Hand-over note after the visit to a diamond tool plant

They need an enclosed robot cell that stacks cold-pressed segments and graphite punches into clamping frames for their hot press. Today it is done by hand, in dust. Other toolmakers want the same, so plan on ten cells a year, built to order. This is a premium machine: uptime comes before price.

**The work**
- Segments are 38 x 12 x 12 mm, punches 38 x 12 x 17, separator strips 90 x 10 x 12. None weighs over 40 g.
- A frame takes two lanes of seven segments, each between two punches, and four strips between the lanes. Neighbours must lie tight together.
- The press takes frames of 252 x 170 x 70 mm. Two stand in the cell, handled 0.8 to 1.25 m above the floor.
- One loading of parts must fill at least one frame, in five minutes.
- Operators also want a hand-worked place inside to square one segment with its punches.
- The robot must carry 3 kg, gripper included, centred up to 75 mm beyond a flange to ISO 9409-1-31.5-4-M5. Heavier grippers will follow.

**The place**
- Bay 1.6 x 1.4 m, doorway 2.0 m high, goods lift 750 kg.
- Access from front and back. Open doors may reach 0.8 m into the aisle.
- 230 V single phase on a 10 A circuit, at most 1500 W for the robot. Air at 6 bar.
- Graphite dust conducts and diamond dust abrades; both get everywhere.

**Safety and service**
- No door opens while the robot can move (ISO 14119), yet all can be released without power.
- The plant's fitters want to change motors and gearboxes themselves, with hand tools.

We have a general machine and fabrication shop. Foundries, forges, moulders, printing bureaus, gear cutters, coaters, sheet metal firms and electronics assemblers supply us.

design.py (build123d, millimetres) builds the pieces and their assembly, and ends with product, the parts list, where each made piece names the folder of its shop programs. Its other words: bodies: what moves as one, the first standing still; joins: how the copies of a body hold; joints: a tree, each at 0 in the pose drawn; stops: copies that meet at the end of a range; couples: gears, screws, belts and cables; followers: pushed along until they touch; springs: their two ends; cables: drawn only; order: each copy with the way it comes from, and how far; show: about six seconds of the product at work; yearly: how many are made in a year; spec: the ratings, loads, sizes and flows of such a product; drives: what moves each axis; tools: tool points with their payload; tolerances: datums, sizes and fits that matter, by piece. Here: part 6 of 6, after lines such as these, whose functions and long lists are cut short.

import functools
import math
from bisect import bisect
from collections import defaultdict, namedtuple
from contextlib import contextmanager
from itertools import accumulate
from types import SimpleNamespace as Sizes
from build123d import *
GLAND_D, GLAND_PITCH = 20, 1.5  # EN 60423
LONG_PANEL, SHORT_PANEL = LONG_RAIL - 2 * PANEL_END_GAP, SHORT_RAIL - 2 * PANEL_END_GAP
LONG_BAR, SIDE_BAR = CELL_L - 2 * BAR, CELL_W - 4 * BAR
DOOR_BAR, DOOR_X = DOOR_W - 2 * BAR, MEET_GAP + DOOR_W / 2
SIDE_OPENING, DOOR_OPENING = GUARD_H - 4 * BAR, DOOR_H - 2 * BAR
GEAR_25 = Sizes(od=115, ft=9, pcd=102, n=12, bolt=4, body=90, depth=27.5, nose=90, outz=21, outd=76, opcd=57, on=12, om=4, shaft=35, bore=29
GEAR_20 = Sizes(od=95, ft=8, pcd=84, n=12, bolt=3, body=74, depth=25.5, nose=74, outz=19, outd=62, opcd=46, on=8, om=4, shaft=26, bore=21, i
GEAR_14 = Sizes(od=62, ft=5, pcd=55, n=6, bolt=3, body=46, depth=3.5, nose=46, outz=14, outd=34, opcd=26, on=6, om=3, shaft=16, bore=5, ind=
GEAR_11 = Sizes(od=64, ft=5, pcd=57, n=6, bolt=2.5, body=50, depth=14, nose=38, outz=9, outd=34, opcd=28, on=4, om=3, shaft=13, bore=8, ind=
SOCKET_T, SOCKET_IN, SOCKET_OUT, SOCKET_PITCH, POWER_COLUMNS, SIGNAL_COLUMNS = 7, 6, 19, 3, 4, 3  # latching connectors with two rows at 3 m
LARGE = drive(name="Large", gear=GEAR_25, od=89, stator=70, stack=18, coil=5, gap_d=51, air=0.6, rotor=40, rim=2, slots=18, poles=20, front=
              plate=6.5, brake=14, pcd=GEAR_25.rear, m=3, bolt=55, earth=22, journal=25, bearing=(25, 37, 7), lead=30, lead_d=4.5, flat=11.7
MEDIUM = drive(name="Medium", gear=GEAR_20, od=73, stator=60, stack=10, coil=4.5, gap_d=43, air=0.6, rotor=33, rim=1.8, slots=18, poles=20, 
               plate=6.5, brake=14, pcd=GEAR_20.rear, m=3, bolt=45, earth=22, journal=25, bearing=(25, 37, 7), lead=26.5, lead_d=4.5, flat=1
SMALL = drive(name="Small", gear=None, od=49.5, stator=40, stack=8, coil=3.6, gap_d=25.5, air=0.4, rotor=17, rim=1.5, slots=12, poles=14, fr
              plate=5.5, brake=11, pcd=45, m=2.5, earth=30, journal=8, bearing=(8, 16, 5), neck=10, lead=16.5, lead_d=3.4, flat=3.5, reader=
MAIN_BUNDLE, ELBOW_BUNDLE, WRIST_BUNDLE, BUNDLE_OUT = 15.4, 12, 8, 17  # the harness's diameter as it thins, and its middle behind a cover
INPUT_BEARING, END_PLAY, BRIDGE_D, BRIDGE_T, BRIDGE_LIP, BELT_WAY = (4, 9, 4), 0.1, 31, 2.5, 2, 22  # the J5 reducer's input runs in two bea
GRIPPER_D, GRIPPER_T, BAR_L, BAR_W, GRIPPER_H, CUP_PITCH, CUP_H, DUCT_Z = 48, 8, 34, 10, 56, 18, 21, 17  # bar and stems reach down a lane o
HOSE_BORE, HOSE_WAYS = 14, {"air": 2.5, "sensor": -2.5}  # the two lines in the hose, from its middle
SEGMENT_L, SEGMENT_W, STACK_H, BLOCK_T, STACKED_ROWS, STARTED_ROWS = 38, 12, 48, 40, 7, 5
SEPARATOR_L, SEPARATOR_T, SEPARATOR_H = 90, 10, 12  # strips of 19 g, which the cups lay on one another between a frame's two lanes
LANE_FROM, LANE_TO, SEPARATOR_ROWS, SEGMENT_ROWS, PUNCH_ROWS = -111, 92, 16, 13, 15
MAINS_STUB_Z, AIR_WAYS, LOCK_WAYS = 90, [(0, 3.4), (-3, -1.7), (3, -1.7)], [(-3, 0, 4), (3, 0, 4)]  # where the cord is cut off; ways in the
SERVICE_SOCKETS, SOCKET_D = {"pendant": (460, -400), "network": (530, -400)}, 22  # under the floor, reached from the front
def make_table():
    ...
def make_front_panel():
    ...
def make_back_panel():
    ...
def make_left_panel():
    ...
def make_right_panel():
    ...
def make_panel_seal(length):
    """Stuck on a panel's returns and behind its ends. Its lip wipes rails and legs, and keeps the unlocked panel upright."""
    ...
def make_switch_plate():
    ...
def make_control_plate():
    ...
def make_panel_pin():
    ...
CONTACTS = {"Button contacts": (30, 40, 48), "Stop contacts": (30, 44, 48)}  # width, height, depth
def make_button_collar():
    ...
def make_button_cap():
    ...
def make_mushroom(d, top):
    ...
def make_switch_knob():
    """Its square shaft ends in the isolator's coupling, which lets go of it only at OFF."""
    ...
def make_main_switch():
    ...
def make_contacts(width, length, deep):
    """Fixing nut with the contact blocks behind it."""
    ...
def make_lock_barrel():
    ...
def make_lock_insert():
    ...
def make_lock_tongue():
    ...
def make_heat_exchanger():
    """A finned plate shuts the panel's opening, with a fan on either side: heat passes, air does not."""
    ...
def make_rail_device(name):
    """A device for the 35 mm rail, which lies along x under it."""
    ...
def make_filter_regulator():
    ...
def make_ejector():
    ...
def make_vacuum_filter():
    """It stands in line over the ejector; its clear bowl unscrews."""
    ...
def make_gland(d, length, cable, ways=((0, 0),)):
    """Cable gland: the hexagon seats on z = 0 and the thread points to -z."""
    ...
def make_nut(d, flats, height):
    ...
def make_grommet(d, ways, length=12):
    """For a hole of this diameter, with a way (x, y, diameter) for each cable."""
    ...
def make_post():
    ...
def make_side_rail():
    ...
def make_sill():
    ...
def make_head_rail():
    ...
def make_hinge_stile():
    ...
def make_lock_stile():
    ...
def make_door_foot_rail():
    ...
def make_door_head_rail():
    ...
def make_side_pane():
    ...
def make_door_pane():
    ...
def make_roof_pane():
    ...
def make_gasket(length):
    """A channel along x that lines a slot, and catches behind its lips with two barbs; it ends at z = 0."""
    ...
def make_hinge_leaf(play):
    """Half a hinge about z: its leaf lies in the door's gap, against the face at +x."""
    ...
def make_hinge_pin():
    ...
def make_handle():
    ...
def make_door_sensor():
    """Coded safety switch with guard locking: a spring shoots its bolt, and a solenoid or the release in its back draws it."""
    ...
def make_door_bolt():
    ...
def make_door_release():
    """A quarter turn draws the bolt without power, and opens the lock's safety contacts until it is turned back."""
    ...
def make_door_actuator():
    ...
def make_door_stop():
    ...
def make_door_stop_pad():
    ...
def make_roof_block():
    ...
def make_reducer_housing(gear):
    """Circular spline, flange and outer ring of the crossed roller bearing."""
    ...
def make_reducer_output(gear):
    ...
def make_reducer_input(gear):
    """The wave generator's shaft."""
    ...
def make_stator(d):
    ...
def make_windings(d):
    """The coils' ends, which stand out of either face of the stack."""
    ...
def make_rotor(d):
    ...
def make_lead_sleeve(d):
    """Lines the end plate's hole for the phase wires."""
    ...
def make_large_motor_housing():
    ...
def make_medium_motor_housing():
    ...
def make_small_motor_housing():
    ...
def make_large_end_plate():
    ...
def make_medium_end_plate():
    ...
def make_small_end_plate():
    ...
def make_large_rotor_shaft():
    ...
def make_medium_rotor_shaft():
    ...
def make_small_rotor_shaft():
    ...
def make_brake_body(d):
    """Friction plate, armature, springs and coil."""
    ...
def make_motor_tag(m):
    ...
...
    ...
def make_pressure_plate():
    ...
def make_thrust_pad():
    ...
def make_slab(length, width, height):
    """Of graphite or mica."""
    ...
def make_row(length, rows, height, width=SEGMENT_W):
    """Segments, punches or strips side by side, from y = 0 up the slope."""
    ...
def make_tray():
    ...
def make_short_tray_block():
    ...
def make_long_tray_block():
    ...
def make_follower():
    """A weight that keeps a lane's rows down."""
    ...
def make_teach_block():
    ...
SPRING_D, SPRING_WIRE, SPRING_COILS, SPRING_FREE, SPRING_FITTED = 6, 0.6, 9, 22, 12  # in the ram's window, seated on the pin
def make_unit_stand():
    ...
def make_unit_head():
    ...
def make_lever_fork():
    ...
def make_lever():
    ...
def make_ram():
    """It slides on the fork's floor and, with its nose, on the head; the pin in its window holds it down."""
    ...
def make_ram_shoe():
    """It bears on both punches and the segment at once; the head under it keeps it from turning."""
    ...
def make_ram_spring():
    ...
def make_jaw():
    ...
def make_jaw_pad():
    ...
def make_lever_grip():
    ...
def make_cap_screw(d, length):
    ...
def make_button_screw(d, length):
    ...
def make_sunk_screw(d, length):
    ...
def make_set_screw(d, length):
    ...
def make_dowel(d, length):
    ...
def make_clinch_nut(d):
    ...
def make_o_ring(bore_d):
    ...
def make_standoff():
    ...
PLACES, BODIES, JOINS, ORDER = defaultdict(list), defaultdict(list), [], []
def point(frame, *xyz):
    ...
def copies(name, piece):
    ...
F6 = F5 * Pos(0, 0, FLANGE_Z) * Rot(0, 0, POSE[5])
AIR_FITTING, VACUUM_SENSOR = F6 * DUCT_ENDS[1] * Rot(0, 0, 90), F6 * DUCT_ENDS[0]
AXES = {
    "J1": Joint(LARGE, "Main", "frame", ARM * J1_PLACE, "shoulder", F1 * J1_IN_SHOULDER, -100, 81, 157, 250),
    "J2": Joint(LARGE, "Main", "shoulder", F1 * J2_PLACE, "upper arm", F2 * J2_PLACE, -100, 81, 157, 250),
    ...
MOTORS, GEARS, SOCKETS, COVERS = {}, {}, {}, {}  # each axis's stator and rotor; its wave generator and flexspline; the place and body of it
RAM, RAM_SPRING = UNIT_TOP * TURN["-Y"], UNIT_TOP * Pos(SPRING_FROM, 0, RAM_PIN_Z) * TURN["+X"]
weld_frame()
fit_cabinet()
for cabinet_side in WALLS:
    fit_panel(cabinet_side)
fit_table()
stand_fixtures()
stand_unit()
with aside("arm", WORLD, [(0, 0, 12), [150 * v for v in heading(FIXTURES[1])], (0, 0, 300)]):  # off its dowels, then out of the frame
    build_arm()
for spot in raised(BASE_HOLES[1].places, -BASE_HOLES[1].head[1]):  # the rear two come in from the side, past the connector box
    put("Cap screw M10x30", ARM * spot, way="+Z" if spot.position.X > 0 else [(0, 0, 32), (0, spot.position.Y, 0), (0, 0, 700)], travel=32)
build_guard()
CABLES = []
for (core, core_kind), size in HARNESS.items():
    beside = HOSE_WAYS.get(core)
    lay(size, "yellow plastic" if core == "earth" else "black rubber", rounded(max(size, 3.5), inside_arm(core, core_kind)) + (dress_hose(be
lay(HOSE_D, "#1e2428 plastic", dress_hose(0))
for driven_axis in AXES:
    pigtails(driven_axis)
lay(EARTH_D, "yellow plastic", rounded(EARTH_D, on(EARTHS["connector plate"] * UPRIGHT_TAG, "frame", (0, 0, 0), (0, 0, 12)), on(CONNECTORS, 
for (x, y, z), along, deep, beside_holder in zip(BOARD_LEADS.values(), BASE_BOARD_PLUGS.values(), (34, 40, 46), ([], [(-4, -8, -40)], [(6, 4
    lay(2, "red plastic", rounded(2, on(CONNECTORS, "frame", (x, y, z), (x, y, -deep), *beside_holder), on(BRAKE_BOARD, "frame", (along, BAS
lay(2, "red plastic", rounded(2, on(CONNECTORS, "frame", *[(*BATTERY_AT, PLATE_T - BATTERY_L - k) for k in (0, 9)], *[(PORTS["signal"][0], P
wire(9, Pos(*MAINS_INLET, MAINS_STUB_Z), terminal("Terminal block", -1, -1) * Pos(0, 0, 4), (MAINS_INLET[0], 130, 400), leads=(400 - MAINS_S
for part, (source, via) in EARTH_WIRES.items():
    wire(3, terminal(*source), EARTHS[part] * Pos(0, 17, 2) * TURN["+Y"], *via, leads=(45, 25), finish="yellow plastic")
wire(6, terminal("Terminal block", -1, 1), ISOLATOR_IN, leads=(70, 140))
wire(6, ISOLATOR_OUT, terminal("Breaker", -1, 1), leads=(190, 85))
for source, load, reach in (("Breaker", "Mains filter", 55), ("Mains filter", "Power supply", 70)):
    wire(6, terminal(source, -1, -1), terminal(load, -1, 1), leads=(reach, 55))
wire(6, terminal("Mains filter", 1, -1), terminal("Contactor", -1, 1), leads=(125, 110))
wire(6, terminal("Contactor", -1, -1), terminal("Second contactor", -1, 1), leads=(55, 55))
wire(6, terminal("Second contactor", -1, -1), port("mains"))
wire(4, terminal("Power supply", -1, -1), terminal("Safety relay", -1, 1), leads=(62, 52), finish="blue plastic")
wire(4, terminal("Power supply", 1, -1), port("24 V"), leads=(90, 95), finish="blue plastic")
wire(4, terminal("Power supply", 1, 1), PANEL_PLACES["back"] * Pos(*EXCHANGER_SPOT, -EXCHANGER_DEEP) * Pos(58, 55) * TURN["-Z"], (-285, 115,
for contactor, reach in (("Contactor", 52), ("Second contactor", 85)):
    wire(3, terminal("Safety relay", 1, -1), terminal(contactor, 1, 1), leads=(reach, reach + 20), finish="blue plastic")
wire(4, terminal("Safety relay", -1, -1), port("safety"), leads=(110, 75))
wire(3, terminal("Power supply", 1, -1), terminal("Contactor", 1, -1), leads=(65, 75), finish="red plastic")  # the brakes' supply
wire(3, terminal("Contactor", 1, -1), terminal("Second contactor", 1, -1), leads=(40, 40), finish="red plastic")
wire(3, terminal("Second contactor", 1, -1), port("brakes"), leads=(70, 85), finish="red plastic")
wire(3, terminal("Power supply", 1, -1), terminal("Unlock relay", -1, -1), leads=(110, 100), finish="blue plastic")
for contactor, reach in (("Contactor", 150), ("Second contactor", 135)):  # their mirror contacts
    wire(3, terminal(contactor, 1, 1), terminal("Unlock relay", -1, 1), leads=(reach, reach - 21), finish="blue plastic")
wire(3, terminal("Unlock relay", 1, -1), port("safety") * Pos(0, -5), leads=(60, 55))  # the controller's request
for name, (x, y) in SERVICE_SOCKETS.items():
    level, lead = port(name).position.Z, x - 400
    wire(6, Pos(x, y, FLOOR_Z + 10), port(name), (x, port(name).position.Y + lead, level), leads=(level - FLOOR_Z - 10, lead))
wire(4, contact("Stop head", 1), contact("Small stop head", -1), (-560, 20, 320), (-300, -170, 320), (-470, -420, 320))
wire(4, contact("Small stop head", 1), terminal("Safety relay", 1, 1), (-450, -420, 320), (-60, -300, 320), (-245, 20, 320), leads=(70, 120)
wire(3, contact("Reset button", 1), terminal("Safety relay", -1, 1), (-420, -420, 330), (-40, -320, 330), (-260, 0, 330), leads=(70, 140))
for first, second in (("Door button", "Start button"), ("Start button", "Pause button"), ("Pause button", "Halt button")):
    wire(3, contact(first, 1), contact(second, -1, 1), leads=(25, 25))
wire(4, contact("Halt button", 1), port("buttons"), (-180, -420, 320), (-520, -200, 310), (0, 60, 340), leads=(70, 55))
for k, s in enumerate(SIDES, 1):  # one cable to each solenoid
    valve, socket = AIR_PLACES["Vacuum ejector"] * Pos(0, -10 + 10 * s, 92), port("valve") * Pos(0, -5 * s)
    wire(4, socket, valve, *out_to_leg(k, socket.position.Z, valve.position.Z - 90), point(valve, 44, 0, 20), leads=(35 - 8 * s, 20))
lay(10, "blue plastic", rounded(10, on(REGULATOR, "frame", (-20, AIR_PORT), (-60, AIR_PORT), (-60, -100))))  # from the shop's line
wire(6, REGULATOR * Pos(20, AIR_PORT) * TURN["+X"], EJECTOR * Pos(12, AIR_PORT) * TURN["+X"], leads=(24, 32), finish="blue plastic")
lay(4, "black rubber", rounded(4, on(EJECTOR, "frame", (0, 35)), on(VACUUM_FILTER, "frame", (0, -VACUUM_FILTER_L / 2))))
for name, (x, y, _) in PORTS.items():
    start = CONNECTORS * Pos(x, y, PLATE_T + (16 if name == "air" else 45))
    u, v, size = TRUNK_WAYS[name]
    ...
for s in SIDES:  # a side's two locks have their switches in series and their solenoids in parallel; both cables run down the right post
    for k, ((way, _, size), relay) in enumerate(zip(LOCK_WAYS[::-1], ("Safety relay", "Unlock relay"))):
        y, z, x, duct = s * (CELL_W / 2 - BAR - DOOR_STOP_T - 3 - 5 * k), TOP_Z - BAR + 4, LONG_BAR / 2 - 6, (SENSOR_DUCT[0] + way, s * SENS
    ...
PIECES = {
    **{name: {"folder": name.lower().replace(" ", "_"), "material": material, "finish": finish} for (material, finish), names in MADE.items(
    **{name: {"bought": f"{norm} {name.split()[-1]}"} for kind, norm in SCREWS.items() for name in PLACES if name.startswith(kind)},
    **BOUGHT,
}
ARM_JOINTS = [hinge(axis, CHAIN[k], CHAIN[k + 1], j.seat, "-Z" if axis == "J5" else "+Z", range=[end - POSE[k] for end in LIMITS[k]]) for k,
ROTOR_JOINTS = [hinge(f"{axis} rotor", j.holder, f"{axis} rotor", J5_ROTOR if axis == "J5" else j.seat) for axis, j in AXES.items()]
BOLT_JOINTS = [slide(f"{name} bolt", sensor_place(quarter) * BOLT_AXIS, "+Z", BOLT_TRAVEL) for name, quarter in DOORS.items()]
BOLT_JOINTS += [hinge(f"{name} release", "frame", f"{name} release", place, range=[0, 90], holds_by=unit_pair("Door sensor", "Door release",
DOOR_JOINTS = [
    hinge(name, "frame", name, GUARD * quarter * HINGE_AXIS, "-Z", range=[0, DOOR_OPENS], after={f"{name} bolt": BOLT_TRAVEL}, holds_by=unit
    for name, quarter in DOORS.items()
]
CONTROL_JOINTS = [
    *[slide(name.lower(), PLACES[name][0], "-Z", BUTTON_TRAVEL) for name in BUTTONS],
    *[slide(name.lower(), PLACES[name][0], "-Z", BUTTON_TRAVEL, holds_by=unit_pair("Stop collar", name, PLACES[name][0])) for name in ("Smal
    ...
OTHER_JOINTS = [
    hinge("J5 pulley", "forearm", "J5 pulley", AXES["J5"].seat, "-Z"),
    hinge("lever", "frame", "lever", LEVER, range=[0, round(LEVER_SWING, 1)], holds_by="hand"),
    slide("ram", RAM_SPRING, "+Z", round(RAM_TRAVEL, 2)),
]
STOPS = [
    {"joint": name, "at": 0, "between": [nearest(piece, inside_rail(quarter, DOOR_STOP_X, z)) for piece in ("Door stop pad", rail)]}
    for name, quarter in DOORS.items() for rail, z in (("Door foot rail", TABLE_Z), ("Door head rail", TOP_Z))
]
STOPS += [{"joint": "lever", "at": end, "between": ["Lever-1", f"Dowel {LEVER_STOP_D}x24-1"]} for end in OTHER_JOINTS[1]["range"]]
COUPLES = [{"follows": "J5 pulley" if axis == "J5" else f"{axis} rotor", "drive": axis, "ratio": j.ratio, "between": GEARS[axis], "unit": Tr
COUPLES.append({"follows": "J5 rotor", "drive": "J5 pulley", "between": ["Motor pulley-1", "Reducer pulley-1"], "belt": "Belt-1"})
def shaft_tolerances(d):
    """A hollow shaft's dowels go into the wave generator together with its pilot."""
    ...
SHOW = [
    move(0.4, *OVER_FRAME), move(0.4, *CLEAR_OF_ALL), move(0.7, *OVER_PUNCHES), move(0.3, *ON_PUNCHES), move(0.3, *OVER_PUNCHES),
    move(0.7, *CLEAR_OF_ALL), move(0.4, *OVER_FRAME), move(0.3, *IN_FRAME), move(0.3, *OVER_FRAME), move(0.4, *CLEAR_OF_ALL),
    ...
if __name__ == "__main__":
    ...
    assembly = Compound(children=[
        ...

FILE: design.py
        *copies("Safety relay", make_rail_device("Safety relay")),  # Safety relay
        *copies("Contactor", make_rail_device("Contactor")),  # Contactor
        *copies("Earth block", make_rail_device("Earth block")),  # Earth block
        *copies("Unlock relay", make_rail_device("Unlock relay")),  # Unlock relay
        *copies("Filter regulator", make_filter_regulator()),  # Filter regulator
        *copies("Vacuum ejector", make_ejector()),  # Vacuum ejector
        *copies("Vacuum filter", make_vacuum_filter()),  # Vacuum filter
        *copies("Gland M25", make_gland(25, 10, 10)),  # Gland M25
        *copies("Triple gland M25", make_gland(25, 10, 4, AIR_WAYS)),  # Triple gland M25
        *copies("Gland nut", make_nut(25, 32, 6)),  # Gland nut
        *copies("Pendant socket", make_connector(SOCKET_D, 45)),  # Pendant socket
        *copies("Network socket", make_connector(SOCKET_D, 35)),  # Network socket
        *copies("Panel pin", make_panel_pin()),  # Panel pin
        *copies("Back panel", make_back_panel()),  # Back panel
        *copies("Long panel seal", make_panel_seal(LONG_PANEL)),  # Long panel seal
        *copies("Short panel seal", make_panel_seal(SHORT_PANEL)),  # Short panel seal
        *copies("Heat exchanger", make_heat_exchanger()),  # Heat exchanger
        *copies("Lock barrel", make_lock_barrel()),  # Lock barrel
        *copies("Lock insert", make_lock_insert()),  # Lock insert
        *copies("Lock tongue", make_lock_tongue()),  # Lock tongue
        *copies("Front panel", make_front_panel()),  # Front panel
        *copies("Control plate", make_control_plate()),  # Control plate
        *copies("Button collar", make_button_collar()),  # Button collar
        *copies("Stop collar", make_button_collar()),  # Stop collar
        *copies("Switch collar", make_button_collar()),  # Switch collar
        *copies("Stop contacts", make_contacts(*CONTACTS["Stop contacts"])),  # Stop contacts
        *copies("Small stop head", make_mushroom(30, 28)),  # Small stop head
        *copies("Button contacts", make_contacts(*CONTACTS["Button contacts"])),  # Button contacts
        *copies("Reset button", make_button_cap()),  # Reset button
        *copies("Door button", make_button_cap()),  # Door button
        *copies("Start button", make_button_cap()),  # Start button
        *copies("Pause button", make_button_cap()),  # Pause button
        *copies("Halt button", make_button_cap()),  # Halt button
        *copies("Left panel", make_left_panel()),  # Left panel
        *copies("Clinch nut M4", make_clinch_nut(4)),  # Clinch nut M4
        *copies("Switch plate", make_switch_plate()),  # Switch plate
        *copies("Stop head", make_mushroom(40, 38)),  # Stop head
        *copies("Main switch", make_main_switch()),  # Main switch
        *copies("Switch knob", make_switch_knob()),  # Switch knob
        *copies("Right panel", make_right_panel()),  # Right panel
        *copies("Table", make_table()),  # Table
        *copies("Teach block", make_teach_block()),  # Teach block
        *copies("Grommet 50", make_grommet(50, TRUNK_WAYS.values())),  # Grommet 50
        *copies("Grommet 25", make_grommet(25, LOCK_WAYS)),  # Grommet 25
        *copies("Dowel 8x24", make_dowel(8, 24)),  # Dowel 8x24
        *copies("Dowel 6x20", make_dowel(6, 20)),  # Dowel 6x20
        *copies("Pedestal flange", make_pedestal_flange()),  # Pedestal flange
        *copies("Column", make_column()),  # Column
        *copies("Station plate", make_station_plate()),  # Station plate
        *copies("Nest plate", make_nest_plate()),  # Nest plate
        *copies("Long stop", make_long_stop()),  # Long stop
        *copies("Short stop", make_short_stop()),  # Short stop
        *copies("Clamping frame", make_clamping_frame()),  # Clamping frame
        *copies("Graphite block", make_slab(BLOCK_T, STACK_W, STACK_H)),  # Graphite block
        *copies("Graphite filler", make_slab(FILLER_L, FILLER_W, STACK_H)),  # Graphite filler
        *copies("Stacked row", make_row(SEGMENT_L, STACKED_ROWS, STACK_H + 2)),  # Stacked row
        *copies("Graphite separator", make_slab(SEPARATOR_T, SEPARATOR_L, SEPARATOR_H)),  # Graphite separator
        *copies("Graphite closer", make_slab(SEGMENT_L, CLOSER_W, STACK_H)),  # Graphite closer
        *copies("Mica end plate", make_slab(MICA_T, STACK_W, STACK_H)),  # Mica end plate
        *copies("Mica side plate", make_slab(LINING_L, MICA_T, STACK_H)),  # Mica side plate
        *copies("Mica pad", make_slab(THRUST_L, MICA_T, STACK_H)),  # Mica pad
        *copies("Thrust pad", make_thrust_pad()),  # Thrust pad
        *copies("Pressure plate", make_pressure_plate()),  # Pressure plate
        *copies("Started row", make_row(SEGMENT_L, STARTED_ROWS, STACK_H + 2)),  # Started row
        *copies("Separator row", make_row(SEPARATOR_L, SEPARATOR_ROWS, SEPARATOR_H, SEPARATOR_T)),  # Separator row
        *copies("Tray", make_tray()),  # Tray
        *copies("Short tray block", make_short_tray_block()),  # Short tray block
        *copies("Long tray block", make_long_tray_block()),  # Long tray block
        *copies("Segment row", make_row(2 * SEGMENT_L, SEGMENT_ROWS, 12)),  # Segment row
        *copies("Punch row", make_row(SEGMENT_L, PUNCH_ROWS, 17)),  # Punch row
        *copies("Follower", make_follower()),  # Follower
        *copies("Unit stand", make_unit_stand()),  # Unit stand
        *copies("Unit head", make_unit_head()),  # Unit head
        *copies("Lever fork", make_lever_fork()),  # Lever fork
        *copies("Lever", make_lever()),  # Lever
        *copies("Lever grip", make_lever_grip()),  # Lever grip
        *copies("Ram", make_ram()),  # Ram
        *copies("Ram shoe", make_ram_shoe()),  # Ram shoe
        *copies("Ram spring", make_ram_spring()),  # Ram spring
        *copies("Dowel 6x24", make_dowel(6, 24)),  # Dowel 6x24
        *copies("Dowel 5x24", make_dowel(5, 24)),  # Dowel 5x24
        *copies("Jaw", make_jaw()),  # Jaw
        *copies("Jaw pad", make_jaw_pad()),  # Jaw pad
        *copies("Arm base", make_arm_base()),  # Arm base
        *copies("Main circular spline", make_reducer_housing(GEAR_25)),  # Main circular spline
        *copies("Main flexspline", make_reducer_output(GEAR_25)),  # Main flexspline
        *copies("Main wave generator", make_reducer_input(GEAR_25)),  # Main wave generator
        *copies("Large motor housing", make_large_motor_housing()),  # Large motor housing
        *copies("Large rotor shaft", make_large_rotor_shaft()),  # Large rotor shaft
        *copies("Dowel 3x8", make_dowel(3, 8)),  # Dowel 3x8
        *copies("Motor earth tag M3", make_motor_tag(3)),  # Motor earth tag M3
        *copies("Motor earth tag M2.5", make_motor_tag(2.5)),  # Motor earth tag M2.5
        *copies("Large rotor", make_rotor(LARGE)),  # Large rotor
        *copies("Large stator", make_stator(LARGE)),  # Large stator
        *copies("Large windings", make_windings(LARGE)),  # Large windings
        *copies("Bearing 6805 outer ring", make_bearing_ring(LARGE.bearing, inner=False)),  # Bearing 6805 outer ring
        *copies("Bearing 6805 inner ring", make_bearing_ring(LARGE.bearing, inner=True)),  # Bearing 6805 inner ring
        *copies("Large end plate", make_large_end_plate()),  # Large end plate
        *copies("Lead sleeve 4.5", make_lead_sleeve(LARGE)),  # Lead sleeve 4.5
        *copies("Large brake", make_brake_body(LARGE)),  # Large brake
        *copies("Large brake disc", make_brake_disc(LARGE)),  # Large brake disc
        *copies("Large encoder reader", make_encoder_reader(LARGE)),  # Large encoder reader
        *copies("Large encoder scale", make_encoder_scale(LARGE)),  # Large encoder scale
        *copies("Large encoder cover", make_large_encoder_cover()),  # Large encoder cover
        *copies("Drive socket", make_socket(POWER_COLUMNS)),  # Drive socket
        *copies("Encoder socket", make_socket(SIGNAL_COLUMNS)),  # Encoder socket
        *copies("Large joint seal", make_joint_seal(GEAR_25)),  # Large joint seal
        *copies("Window ring", make_window_ring()),  # Window ring
        *copies("Connector plate", make_connector_plate()),  # Connector plate
        *copies("Standoff M3", make_standoff()),  # Standoff M3
        *copies("Brake board", make_brake_board()),  # Brake board
        *copies("Power connector", make_connector(22, 45)),  # Power connector
        *copies("Panel nut M22", make_nut(22, 26, 4)),  # Panel nut M22
        *copies("Signal connector", make_connector(22, 45)),  # Signal connector
        *copies("Air connector", make_connector(8, 16)),  # Air connector
        *copies("Panel nut M8", make_nut(8, 11, 4)),  # Panel nut M8
        *copies("Release collar", make_release_collar()),  # Release collar
        *copies("Release button", make_release_button()),  # Release button
        *copies("Panel nut M12", make_nut(RELEASE_D, 14, 4)),  # Panel nut M12
        *copies("Battery holder", make_battery_holder()),  # Battery holder
        *copies("Panel nut M18", make_nut(BATTERY_D, 21, 4)),  # Panel nut M18
        *copies("Shoulder", make_shoulder()),  # Shoulder
        *copies("Stop pin", make_stop_pin()),  # Stop pin
        *copies("Stop buffer", make_stop_buffer()),  # Stop buffer
        *copies("O-ring 76x2", make_o_ring(76)),  # O-ring 76x2
        *copies("Shoulder lid", make_shoulder_lid()),  # Shoulder lid
        *copies("O-ring 101x2", make_o_ring(101)),  # O-ring 101x2
        *copies("Shoulder cap", make_shoulder_cap()),  # Shoulder cap
        *copies("Upper arm", make_upper_arm()),  # Upper arm
        *copies("Harness stay", make_harness_stay()),  # Harness stay
        *copies("Cable tie 15.4", make_cable_tie(MAIN_BUNDLE)),  # Cable tie 15.4
        *copies("Cable tie 12", make_cable_tie(ELBOW_BUNDLE)),  # Cable tie 12
        *copies("Cable tie 8", make_cable_tie(WRIST_BUNDLE)),  # Cable tie 8
        *copies("Elbow", make_elbow()),  # Elbow
        *copies("Elbow circular spline", make_reducer_housing(GEAR_20)),  # Elbow circular spline
        *copies("Elbow flexspline", make_reducer_output(GEAR_20)),  # Elbow flexspline
        *copies("Elbow wave generator", make_reducer_input(GEAR_20)),  # Elbow wave generator
        *copies("Medium motor housing", make_medium_motor_housing()),  # Medium motor housing
        *copies("Medium rotor shaft", make_medium_rotor_shaft()),  # Medium rotor shaft
        *copies("Medium rotor", make_rotor(MEDIUM)),  # Medium rotor
        *copies("Medium stator", make_stator(MEDIUM)),  # Medium stator
        *copies("Medium windings", make_windings(MEDIUM)),  # Medium windings

        *copies("Medium end plate", make_medium_end_plate()),  # Medium end plate
        *copies("Medium brake", make_brake_body(MEDIUM)),  # Medium brake
        *copies("Medium brake disc", make_brake_disc(MEDIUM)),  # Medium brake disc
        *copies("Medium encoder reader", make_encoder_reader(MEDIUM)),  # Medium encoder reader
        *copies("Medium encoder scale", make_encoder_scale(MEDIUM)),  # Medium encoder scale
        *copies("Medium encoder cover", make_medium_encoder_cover()),  # Medium encoder cover
        *copies("Elbow encoder cover", make_elbow_encoder_cover()),  # Elbow encoder cover
        *copies("Medium joint seal", make_joint_seal(GEAR_20)),  # Medium joint seal
        *copies("Roll circular spline", make_reducer_housing(GEAR_20)),  # Roll circular spline
        *copies("Roll flexspline", make_reducer_output(GEAR_20)),  # Roll flexspline
        *copies("Roll wave generator", make_reducer_input(GEAR_20)),  # Roll wave generator
        *copies("Gland M20", make_elbow_gland(10)),  # Gland M20
        *copies("Hose guide", make_hose_guide()),  # Hose guide
        *copies("O-ring 97x2", make_o_ring(97)),  # O-ring 97x2
        *copies("Elbow cap", make_elbow_cap()),  # Elbow cap
        *copies("O-ring 87x2", make_o_ring(87)),  # O-ring 87x2
        *copies("J2 cover", make_j2_cover()),  # J2 cover
        *copies("O-ring 67x2", make_o_ring(67)),  # O-ring 67x2
        *copies("J3 cover", make_j3_cover()),  # J3 cover
        *copies("Forearm", make_forearm()),  # Forearm
        *copies("Hose clamp", make_hose_clamp()),  # Hose clamp
        *copies("Hose gland", make_gland(GLAND_D, 15, HOSE_BORE)),  # Hose gland
        *copies("Hose gland nut", make_nut(GLAND_D, 26, 5)),  # Hose gland nut
        *copies("Fork plug", make_fork_plug()),  # Fork plug
        *copies("Wrist", make_wrist()),  # Wrist
        *copies("Bend circular spline", make_reducer_housing(GEAR_14)),  # Bend circular spline
        *copies("Bend flexspline", make_reducer_output(GEAR_14)),  # Bend flexspline
        *copies("Bend wave generator", make_reducer_input(GEAR_14)),  # Bend wave generator
        *copies("Bend felt ring", make_felt_ring(*BEND_FELT)),  # Bend felt ring
        *copies("Bend input shaft", make_bend_input_shaft()),  # Bend input shaft
        *copies("Bearing 684 outer ring", make_bearing_ring(INPUT_BEARING, inner=False)),  # Bearing 684 outer ring
        *copies("Bearing 684 inner ring", make_bearing_ring(INPUT_BEARING, inner=True)),  # Bearing 684 inner ring
        *copies("Pulley bridge", make_pulley_bridge()),  # Pulley bridge
        *copies("Trunnion", make_trunnion()),  # Trunnion
        *copies("Socket bracket", make_socket_bracket()),  # Socket bracket
        *copies("Grommet 18", make_grommet(TRUNNION_BORE, [(0, 0, 12)], TRUNNION.bore[0][1] - TRUNNION.start)),  # Grommet 18
        *copies("Small motor housing", make_small_motor_housing()),  # Small motor housing
        *copies("Small rotor shaft", make_small_rotor_shaft()),  # Small rotor shaft
        *copies("Bearing 688 outer ring", make_bearing_ring(SMALL.bearing, inner=False)),  # Bearing 688 outer ring
        *copies("Bearing 688 inner ring", make_bearing_ring(SMALL.bearing, inner=True)),  # Bearing 688 inner ring
        *copies("Small rotor", make_rotor(SMALL)),  # Small rotor
        *copies("Small stator", make_stator(SMALL)),  # Small stator
        *copies("Small windings", make_windings(SMALL)),  # Small windings
        *copies("Small end plate", make_small_end_plate()),  # Small end plate
        *copies("Lead sleeve 3.4", make_lead_sleeve(SMALL)),  # Lead sleeve 3.4
        *copies("Small brake", make_brake_body(SMALL)),  # Small brake
        *copies("Small brake disc", make_brake_disc(SMALL)),  # Small brake disc
        *copies("Small encoder reader", make_encoder_reader(SMALL)),  # Small encoder reader
        *copies("Small encoder scale", make_encoder_scale(SMALL)),  # Small encoder scale
        *copies("Small encoder cover", make_small_encoder_cover()),  # Small encoder cover
        *copies("Bend encoder cover", make_bend_encoder_cover()),  # Bend encoder cover
        *copies("Twist circular spline", make_reducer_housing(GEAR_11)),  # Twist circular spline
        *copies("Twist flexspline", make_reducer_output(GEAR_11)),  # Twist flexspline
        *copies("Twist wave generator", make_reducer_input(GEAR_11)),  # Twist wave generator
        *copies("Reducer pulley", make_pulley(hub=False)),  # Reducer pulley
        *copies("Motor plate", make_motor_plate()),  # Motor plate
        *copies("Motor pulley", make_pulley(hub=True)),  # Motor pulley
        *copies("Belt", make_belt()),  # Belt
        *copies("Forearm cover", make_forearm_cover()),  # Forearm cover
        *copies("Tool flange", make_tool_flange()),  # Tool flange
        *copies("Dowel 5x12", make_dowel(5, 12)),  # Dowel 5x12
        *copies("Gripper", make_gripper()),  # Gripper
        *copies("Air fitting", make_air_fitting()),  # Air fitting
        *copies("Vacuum sensor", make_vacuum_sensor()),  # Vacuum sensor
        *copies("Cup fitting", make_cup_fitting()),  # Cup fitting
        *copies("Suction cup", make_cup()),  # Suction cup
        *copies("Post", make_post()),  # Post
        *copies("Side rail", make_side_rail()),  # Side rail
        *copies("Post gasket", make_gasket(SIDE_OPENING)),  # Post gasket
        *copies("Rail gasket", make_gasket(SIDE_BAR)),  # Rail gasket
        *copies("Side pane", make_side_pane()),  # Side pane
        *copies("Post leaf", make_hinge_leaf(play=-0.04)),  # Post leaf
        *copies("Roof block", make_roof_block()),  # Roof block
        *copies("Sill", make_sill()),  # Sill
        *copies("Head rail", make_head_rail()),  # Head rail
        *copies("Door sensor", make_door_sensor()),  # Door sensor
        *copies("Door bolt", make_door_bolt()),  # Door bolt
        *copies("Door release", make_door_release()),  # Door release
        *copies("Door stop", make_door_stop()),  # Door stop
        *copies("Door stop pad", make_door_stop_pad()),  # Door stop pad
        *copies("Roof pane", make_roof_pane()),  # Roof pane
        *copies("Hinge stile", make_hinge_stile()),  # Hinge stile
        *copies("Door head rail", make_door_head_rail()),  # Door head rail
        *copies("Door foot rail", make_door_foot_rail()),  # Door foot rail
        *copies("Stile gasket", make_gasket(DOOR_OPENING)),  # Stile gasket
        *copies("Door rail gasket", make_gasket(DOOR_BAR)),  # Door rail gasket
        *copies("Door pane", make_door_pane()),  # Door pane
        *copies("Lock stile", make_lock_stile()),  # Lock stile
        *copies("Handle", make_handle()),  # Handle
        *copies("Door leaf", make_hinge_leaf(play=0.1)),  # Door leaf
        *copies("Door actuator", make_door_actuator()),  # Door actuator
        *copies("Hinge pin", make_hinge_pin()),  # Hinge pin
        *copies("Button screw M4x6", make_button_screw(4, 6)),  # Button screw M4x6
        *copies("Button screw M4x10", make_button_screw(4, 10)),  # Button screw M4x10
        *copies("Button screw M5x6", make_button_screw(5, 6)),  # Button screw M5x6
        *copies("Button screw M5x8", make_button_screw(5, 8)),  # Button screw M5x8
        *copies("Button screw M5x16", make_button_screw(5, 16)),  # Button screw M5x16
        *copies("Cap screw M2.5x10", make_cap_screw(2.5, 10)),  # Cap screw M2.5x10
        *copies("Cap screw M2.5x12", make_cap_screw(2.5, 12)),  # Cap screw M2.5x12
        *copies("Cap screw M2.5x20", make_cap_screw(2.5, 20)),  # Cap screw M2.5x20
        *copies("Cap screw M2.5x25", make_cap_screw(2.5, 25)),  # Cap screw M2.5x25
        *copies("Cap screw M3x6", make_cap_screw(3, 6)),  # Cap screw M3x6
        *copies("Cap screw M3x8", make_cap_screw(3, 8)),  # Cap screw M3x8
        *copies("Cap screw M3x10", make_cap_screw(3, 10)),  # Cap screw M3x10
        *copies("Cap screw M3x14", make_cap_screw(3, 14)),  # Cap screw M3x14
        *copies("Cap screw M3x25", make_cap_screw(3, 25)),  # Cap screw M3x25
        *copies("Cap screw M3x30", make_cap_screw(3, 30)),  # Cap screw M3x30
        *copies("Cap screw M3x45", make_cap_screw(3, 45)),  # Cap screw M3x45
        *copies("Cap screw M3x55", make_cap_screw(3, 55)),  # Cap screw M3x55
        *copies("Cap screw M4x10", make_cap_screw(4, 10)),  # Cap screw M4x10
        *copies("Cap screw M4x14", make_cap_screw(4, 14)),  # Cap screw M4x14
        *copies("Cap screw M4x16", make_cap_screw(4, 16)),  # Cap screw M4x16
        *copies("Cap screw M4x20", make_cap_screw(4, 20)),  # Cap screw M4x20
        *copies("Cap screw M5x14", make_cap_screw(5, 14)),  # Cap screw M5x14
        *copies("Cap screw M5x16", make_cap_screw(5, 16)),  # Cap screw M5x16
        *copies("Cap screw M5x25", make_cap_screw(5, 25)),  # Cap screw M5x25
        *copies("Cap screw M5x40", make_cap_screw(5, 40)),  # Cap screw M5x40
        *copies("Cap screw M6x20", make_cap_screw(6, 20)),  # Cap screw M6x20
        *copies("Cap screw M6x25", make_cap_screw(6, 25)),  # Cap screw M6x25
        *copies("Cap screw M6x30", make_cap_screw(6, 30)),  # Cap screw M6x30
        *copies("Cap screw M8x16", make_cap_screw(8, 16)),  # Cap screw M8x16
        *copies("Cap screw M8x35", make_cap_screw(8, 35)),  # Cap screw M8x35
        *copies("Cap screw M8x40", make_cap_screw(8, 40)),  # Cap screw M8x40
        *copies("Cap screw M8x45", make_cap_screw(8, 45)),  # Cap screw M8x45
        *copies("Cap screw M8x90", make_cap_screw(8, 90)),  # Cap screw M8x90
        *copies("Cap screw M8x160", make_cap_screw(8, 160)),  # Cap screw M8x160
        *copies("Cap screw M10x30", make_cap_screw(10, 30)),  # Cap screw M10x30
        *copies("Set screw M3x4", make_set_screw(3, 4)),  # Set screw M3x4
        *copies("Set screw M4x4", make_set_screw(4, 4)),  # Set screw M4x4
        *copies("Set screw M10x30", make_set_screw(10, 30)),  # Set screw M10x30
        *copies("Set screw M10x40", make_set_screw(10, 40)),  # Set screw M10x40
        *copies("Sunk screw M5x20", make_sunk_screw(5, 20)),  # Sunk screw M5x20
        *copies("Sunk screw M12x35", make_sunk_screw(12, 35)),  # Sunk screw M12x35
    ])

product = {
    "name": "Stacking cell",
    "yearly": 10,
    "pieces": PIECES,
    "bodies": dict(BODIES),
    "joins": JOINS,
    "joints": ARM_JOINTS + ROTOR_JOINTS + BOLT_JOINTS + DOOR_JOINTS + CONTROL_JOINTS + OTHER_JOINTS,
    "stops": STOPS,
    "couples": COUPLES,
    "followers": [{"joint": "ram", "between": ["Ram-1", "Lever-1"], "toward": 1}],
    "springs": [{"copy": "Ram spring-1", "from": ["frame", point(RAM_SPRING, 0, 0, 0)], "to": ["ram", point(RAM_SPRING, 0, 0, SPRING_FITTED)]}],
    "drives": [{"joint": axis, "by": MOTORS[axis], "rated": j.rated, "peak": j.peak, "speed": j.speed, "brake": True} for axis, j in AXES.items()],
    "tools": [{"on": "Gripper-1", "at": point(F6, 0, 0, GRIPPER_H + CUP_H), "payload_kg": 3}],  # the arm's rating; the cups lift single segments, punches and separators, 35 g at most
    # 230 V, 10 A: mains cord, terminals, isolator, breaker with 30 mA residual current trip, filter, two contactors in series, controller (6 mm cables, 3 x 1.5 mm2).
    # 24 V, 5 A: rail supply behind the filter; it feeds the safety relay, the unlock relay, the guard locks, the controller's logic and the heat exchanger (4 mm cables).
    # 24 V, 1.3 A for the brakes: from that supply through an auxiliary contact of each contactor, the controller's socket and the signal trunk to the brake board.
    # 320 V link: the controller's six drivers, 7 A peak for J1 and J2, 3.3 A for J3 and J4, 1 A for J5 and J6, by the 13 mm power trunk.
    # From the base's power connector a bundle runs to each drive's socket: three phases, earth, and the brake's pair from the brake board.
    # From the signal connector a screened cable runs to each encoder's socket: 5 V, an RS-485 pair, and 3.6 V from the battery in the connector plate.
    # The battery keeps the encoders counting turns without mains; the controller watches its voltage, and it is changed with the mains on.
    # Both stop buttons and the four door switches are in the safety relay's two channels. Its instant output has the controller brake the arm with
    # its motors; 0.5 s later it drops safe torque off and both contactors, which cut the drives and the brakes' supply, whatever the brake board does.
    # The reset button and the contactors' mirror contacts go to the relay, the other buttons to the controller's inputs.
    # The door button asks for such a stop. With the controller's request and both mirror contacts closed for 1 s, the unlock relay puts
    # 24 V, 0.5 A on the four solenoids, by a cable to each side. Without power, a hexagon key through the head rail releases each lock.
    # The pendant plugs in under the cabinet; with its key at TEACH its enabling switch stands in for the door switches, at 250 mm/s. Jobs come by the network socket.
    # Held down, the button on the connector plate opens all brakes from the unswitched 24 V, so that the supported arm can be moved by hand.
    # Earth comes in at the terminals and runs along the rail to two earth blocks; frame, table, floor, mounting plate and each panel have
    # a wire and a stud or screw of their own. So has the arm's base. From the power connector's earth contacts a wire goes to the connector
    # plate's screw, one to the upper arm's, and a core through each drive's socket to the screw in its motor housing, which is bolted metal
    # to metal to its link. No earth path passes a bearing; flange and gripper carry only the 24 V sensor.
    # Regulator, ejector and vacuum filter stand outside the cabinet, which the vacuum tube only passes through, without a joint.
    # The ejector's valves hang on two controller outputs; the vacuum sensor comes back to an input through the dress hose and the signal trunk.
    "cables": CABLES,
    "order": ORDER,
    "show": SHOW,
    "tolerances": {f"{d.name} rotor shaft": shaft_tolerances(d) for d in (LARGE, MEDIUM)},
    "spec": {"grams": 600000, "volts": 230, "watts": 1500, "flows": [{"of": "air", "bar": 0.6, "in": point(AIR_FITTING, 8, 0, ELBOW_FITTING_H), "out": point(F6 * spot, 0, 0, CUP_H - 4), "bore": 1.5} for spot in CUP_SPOTS]},
}
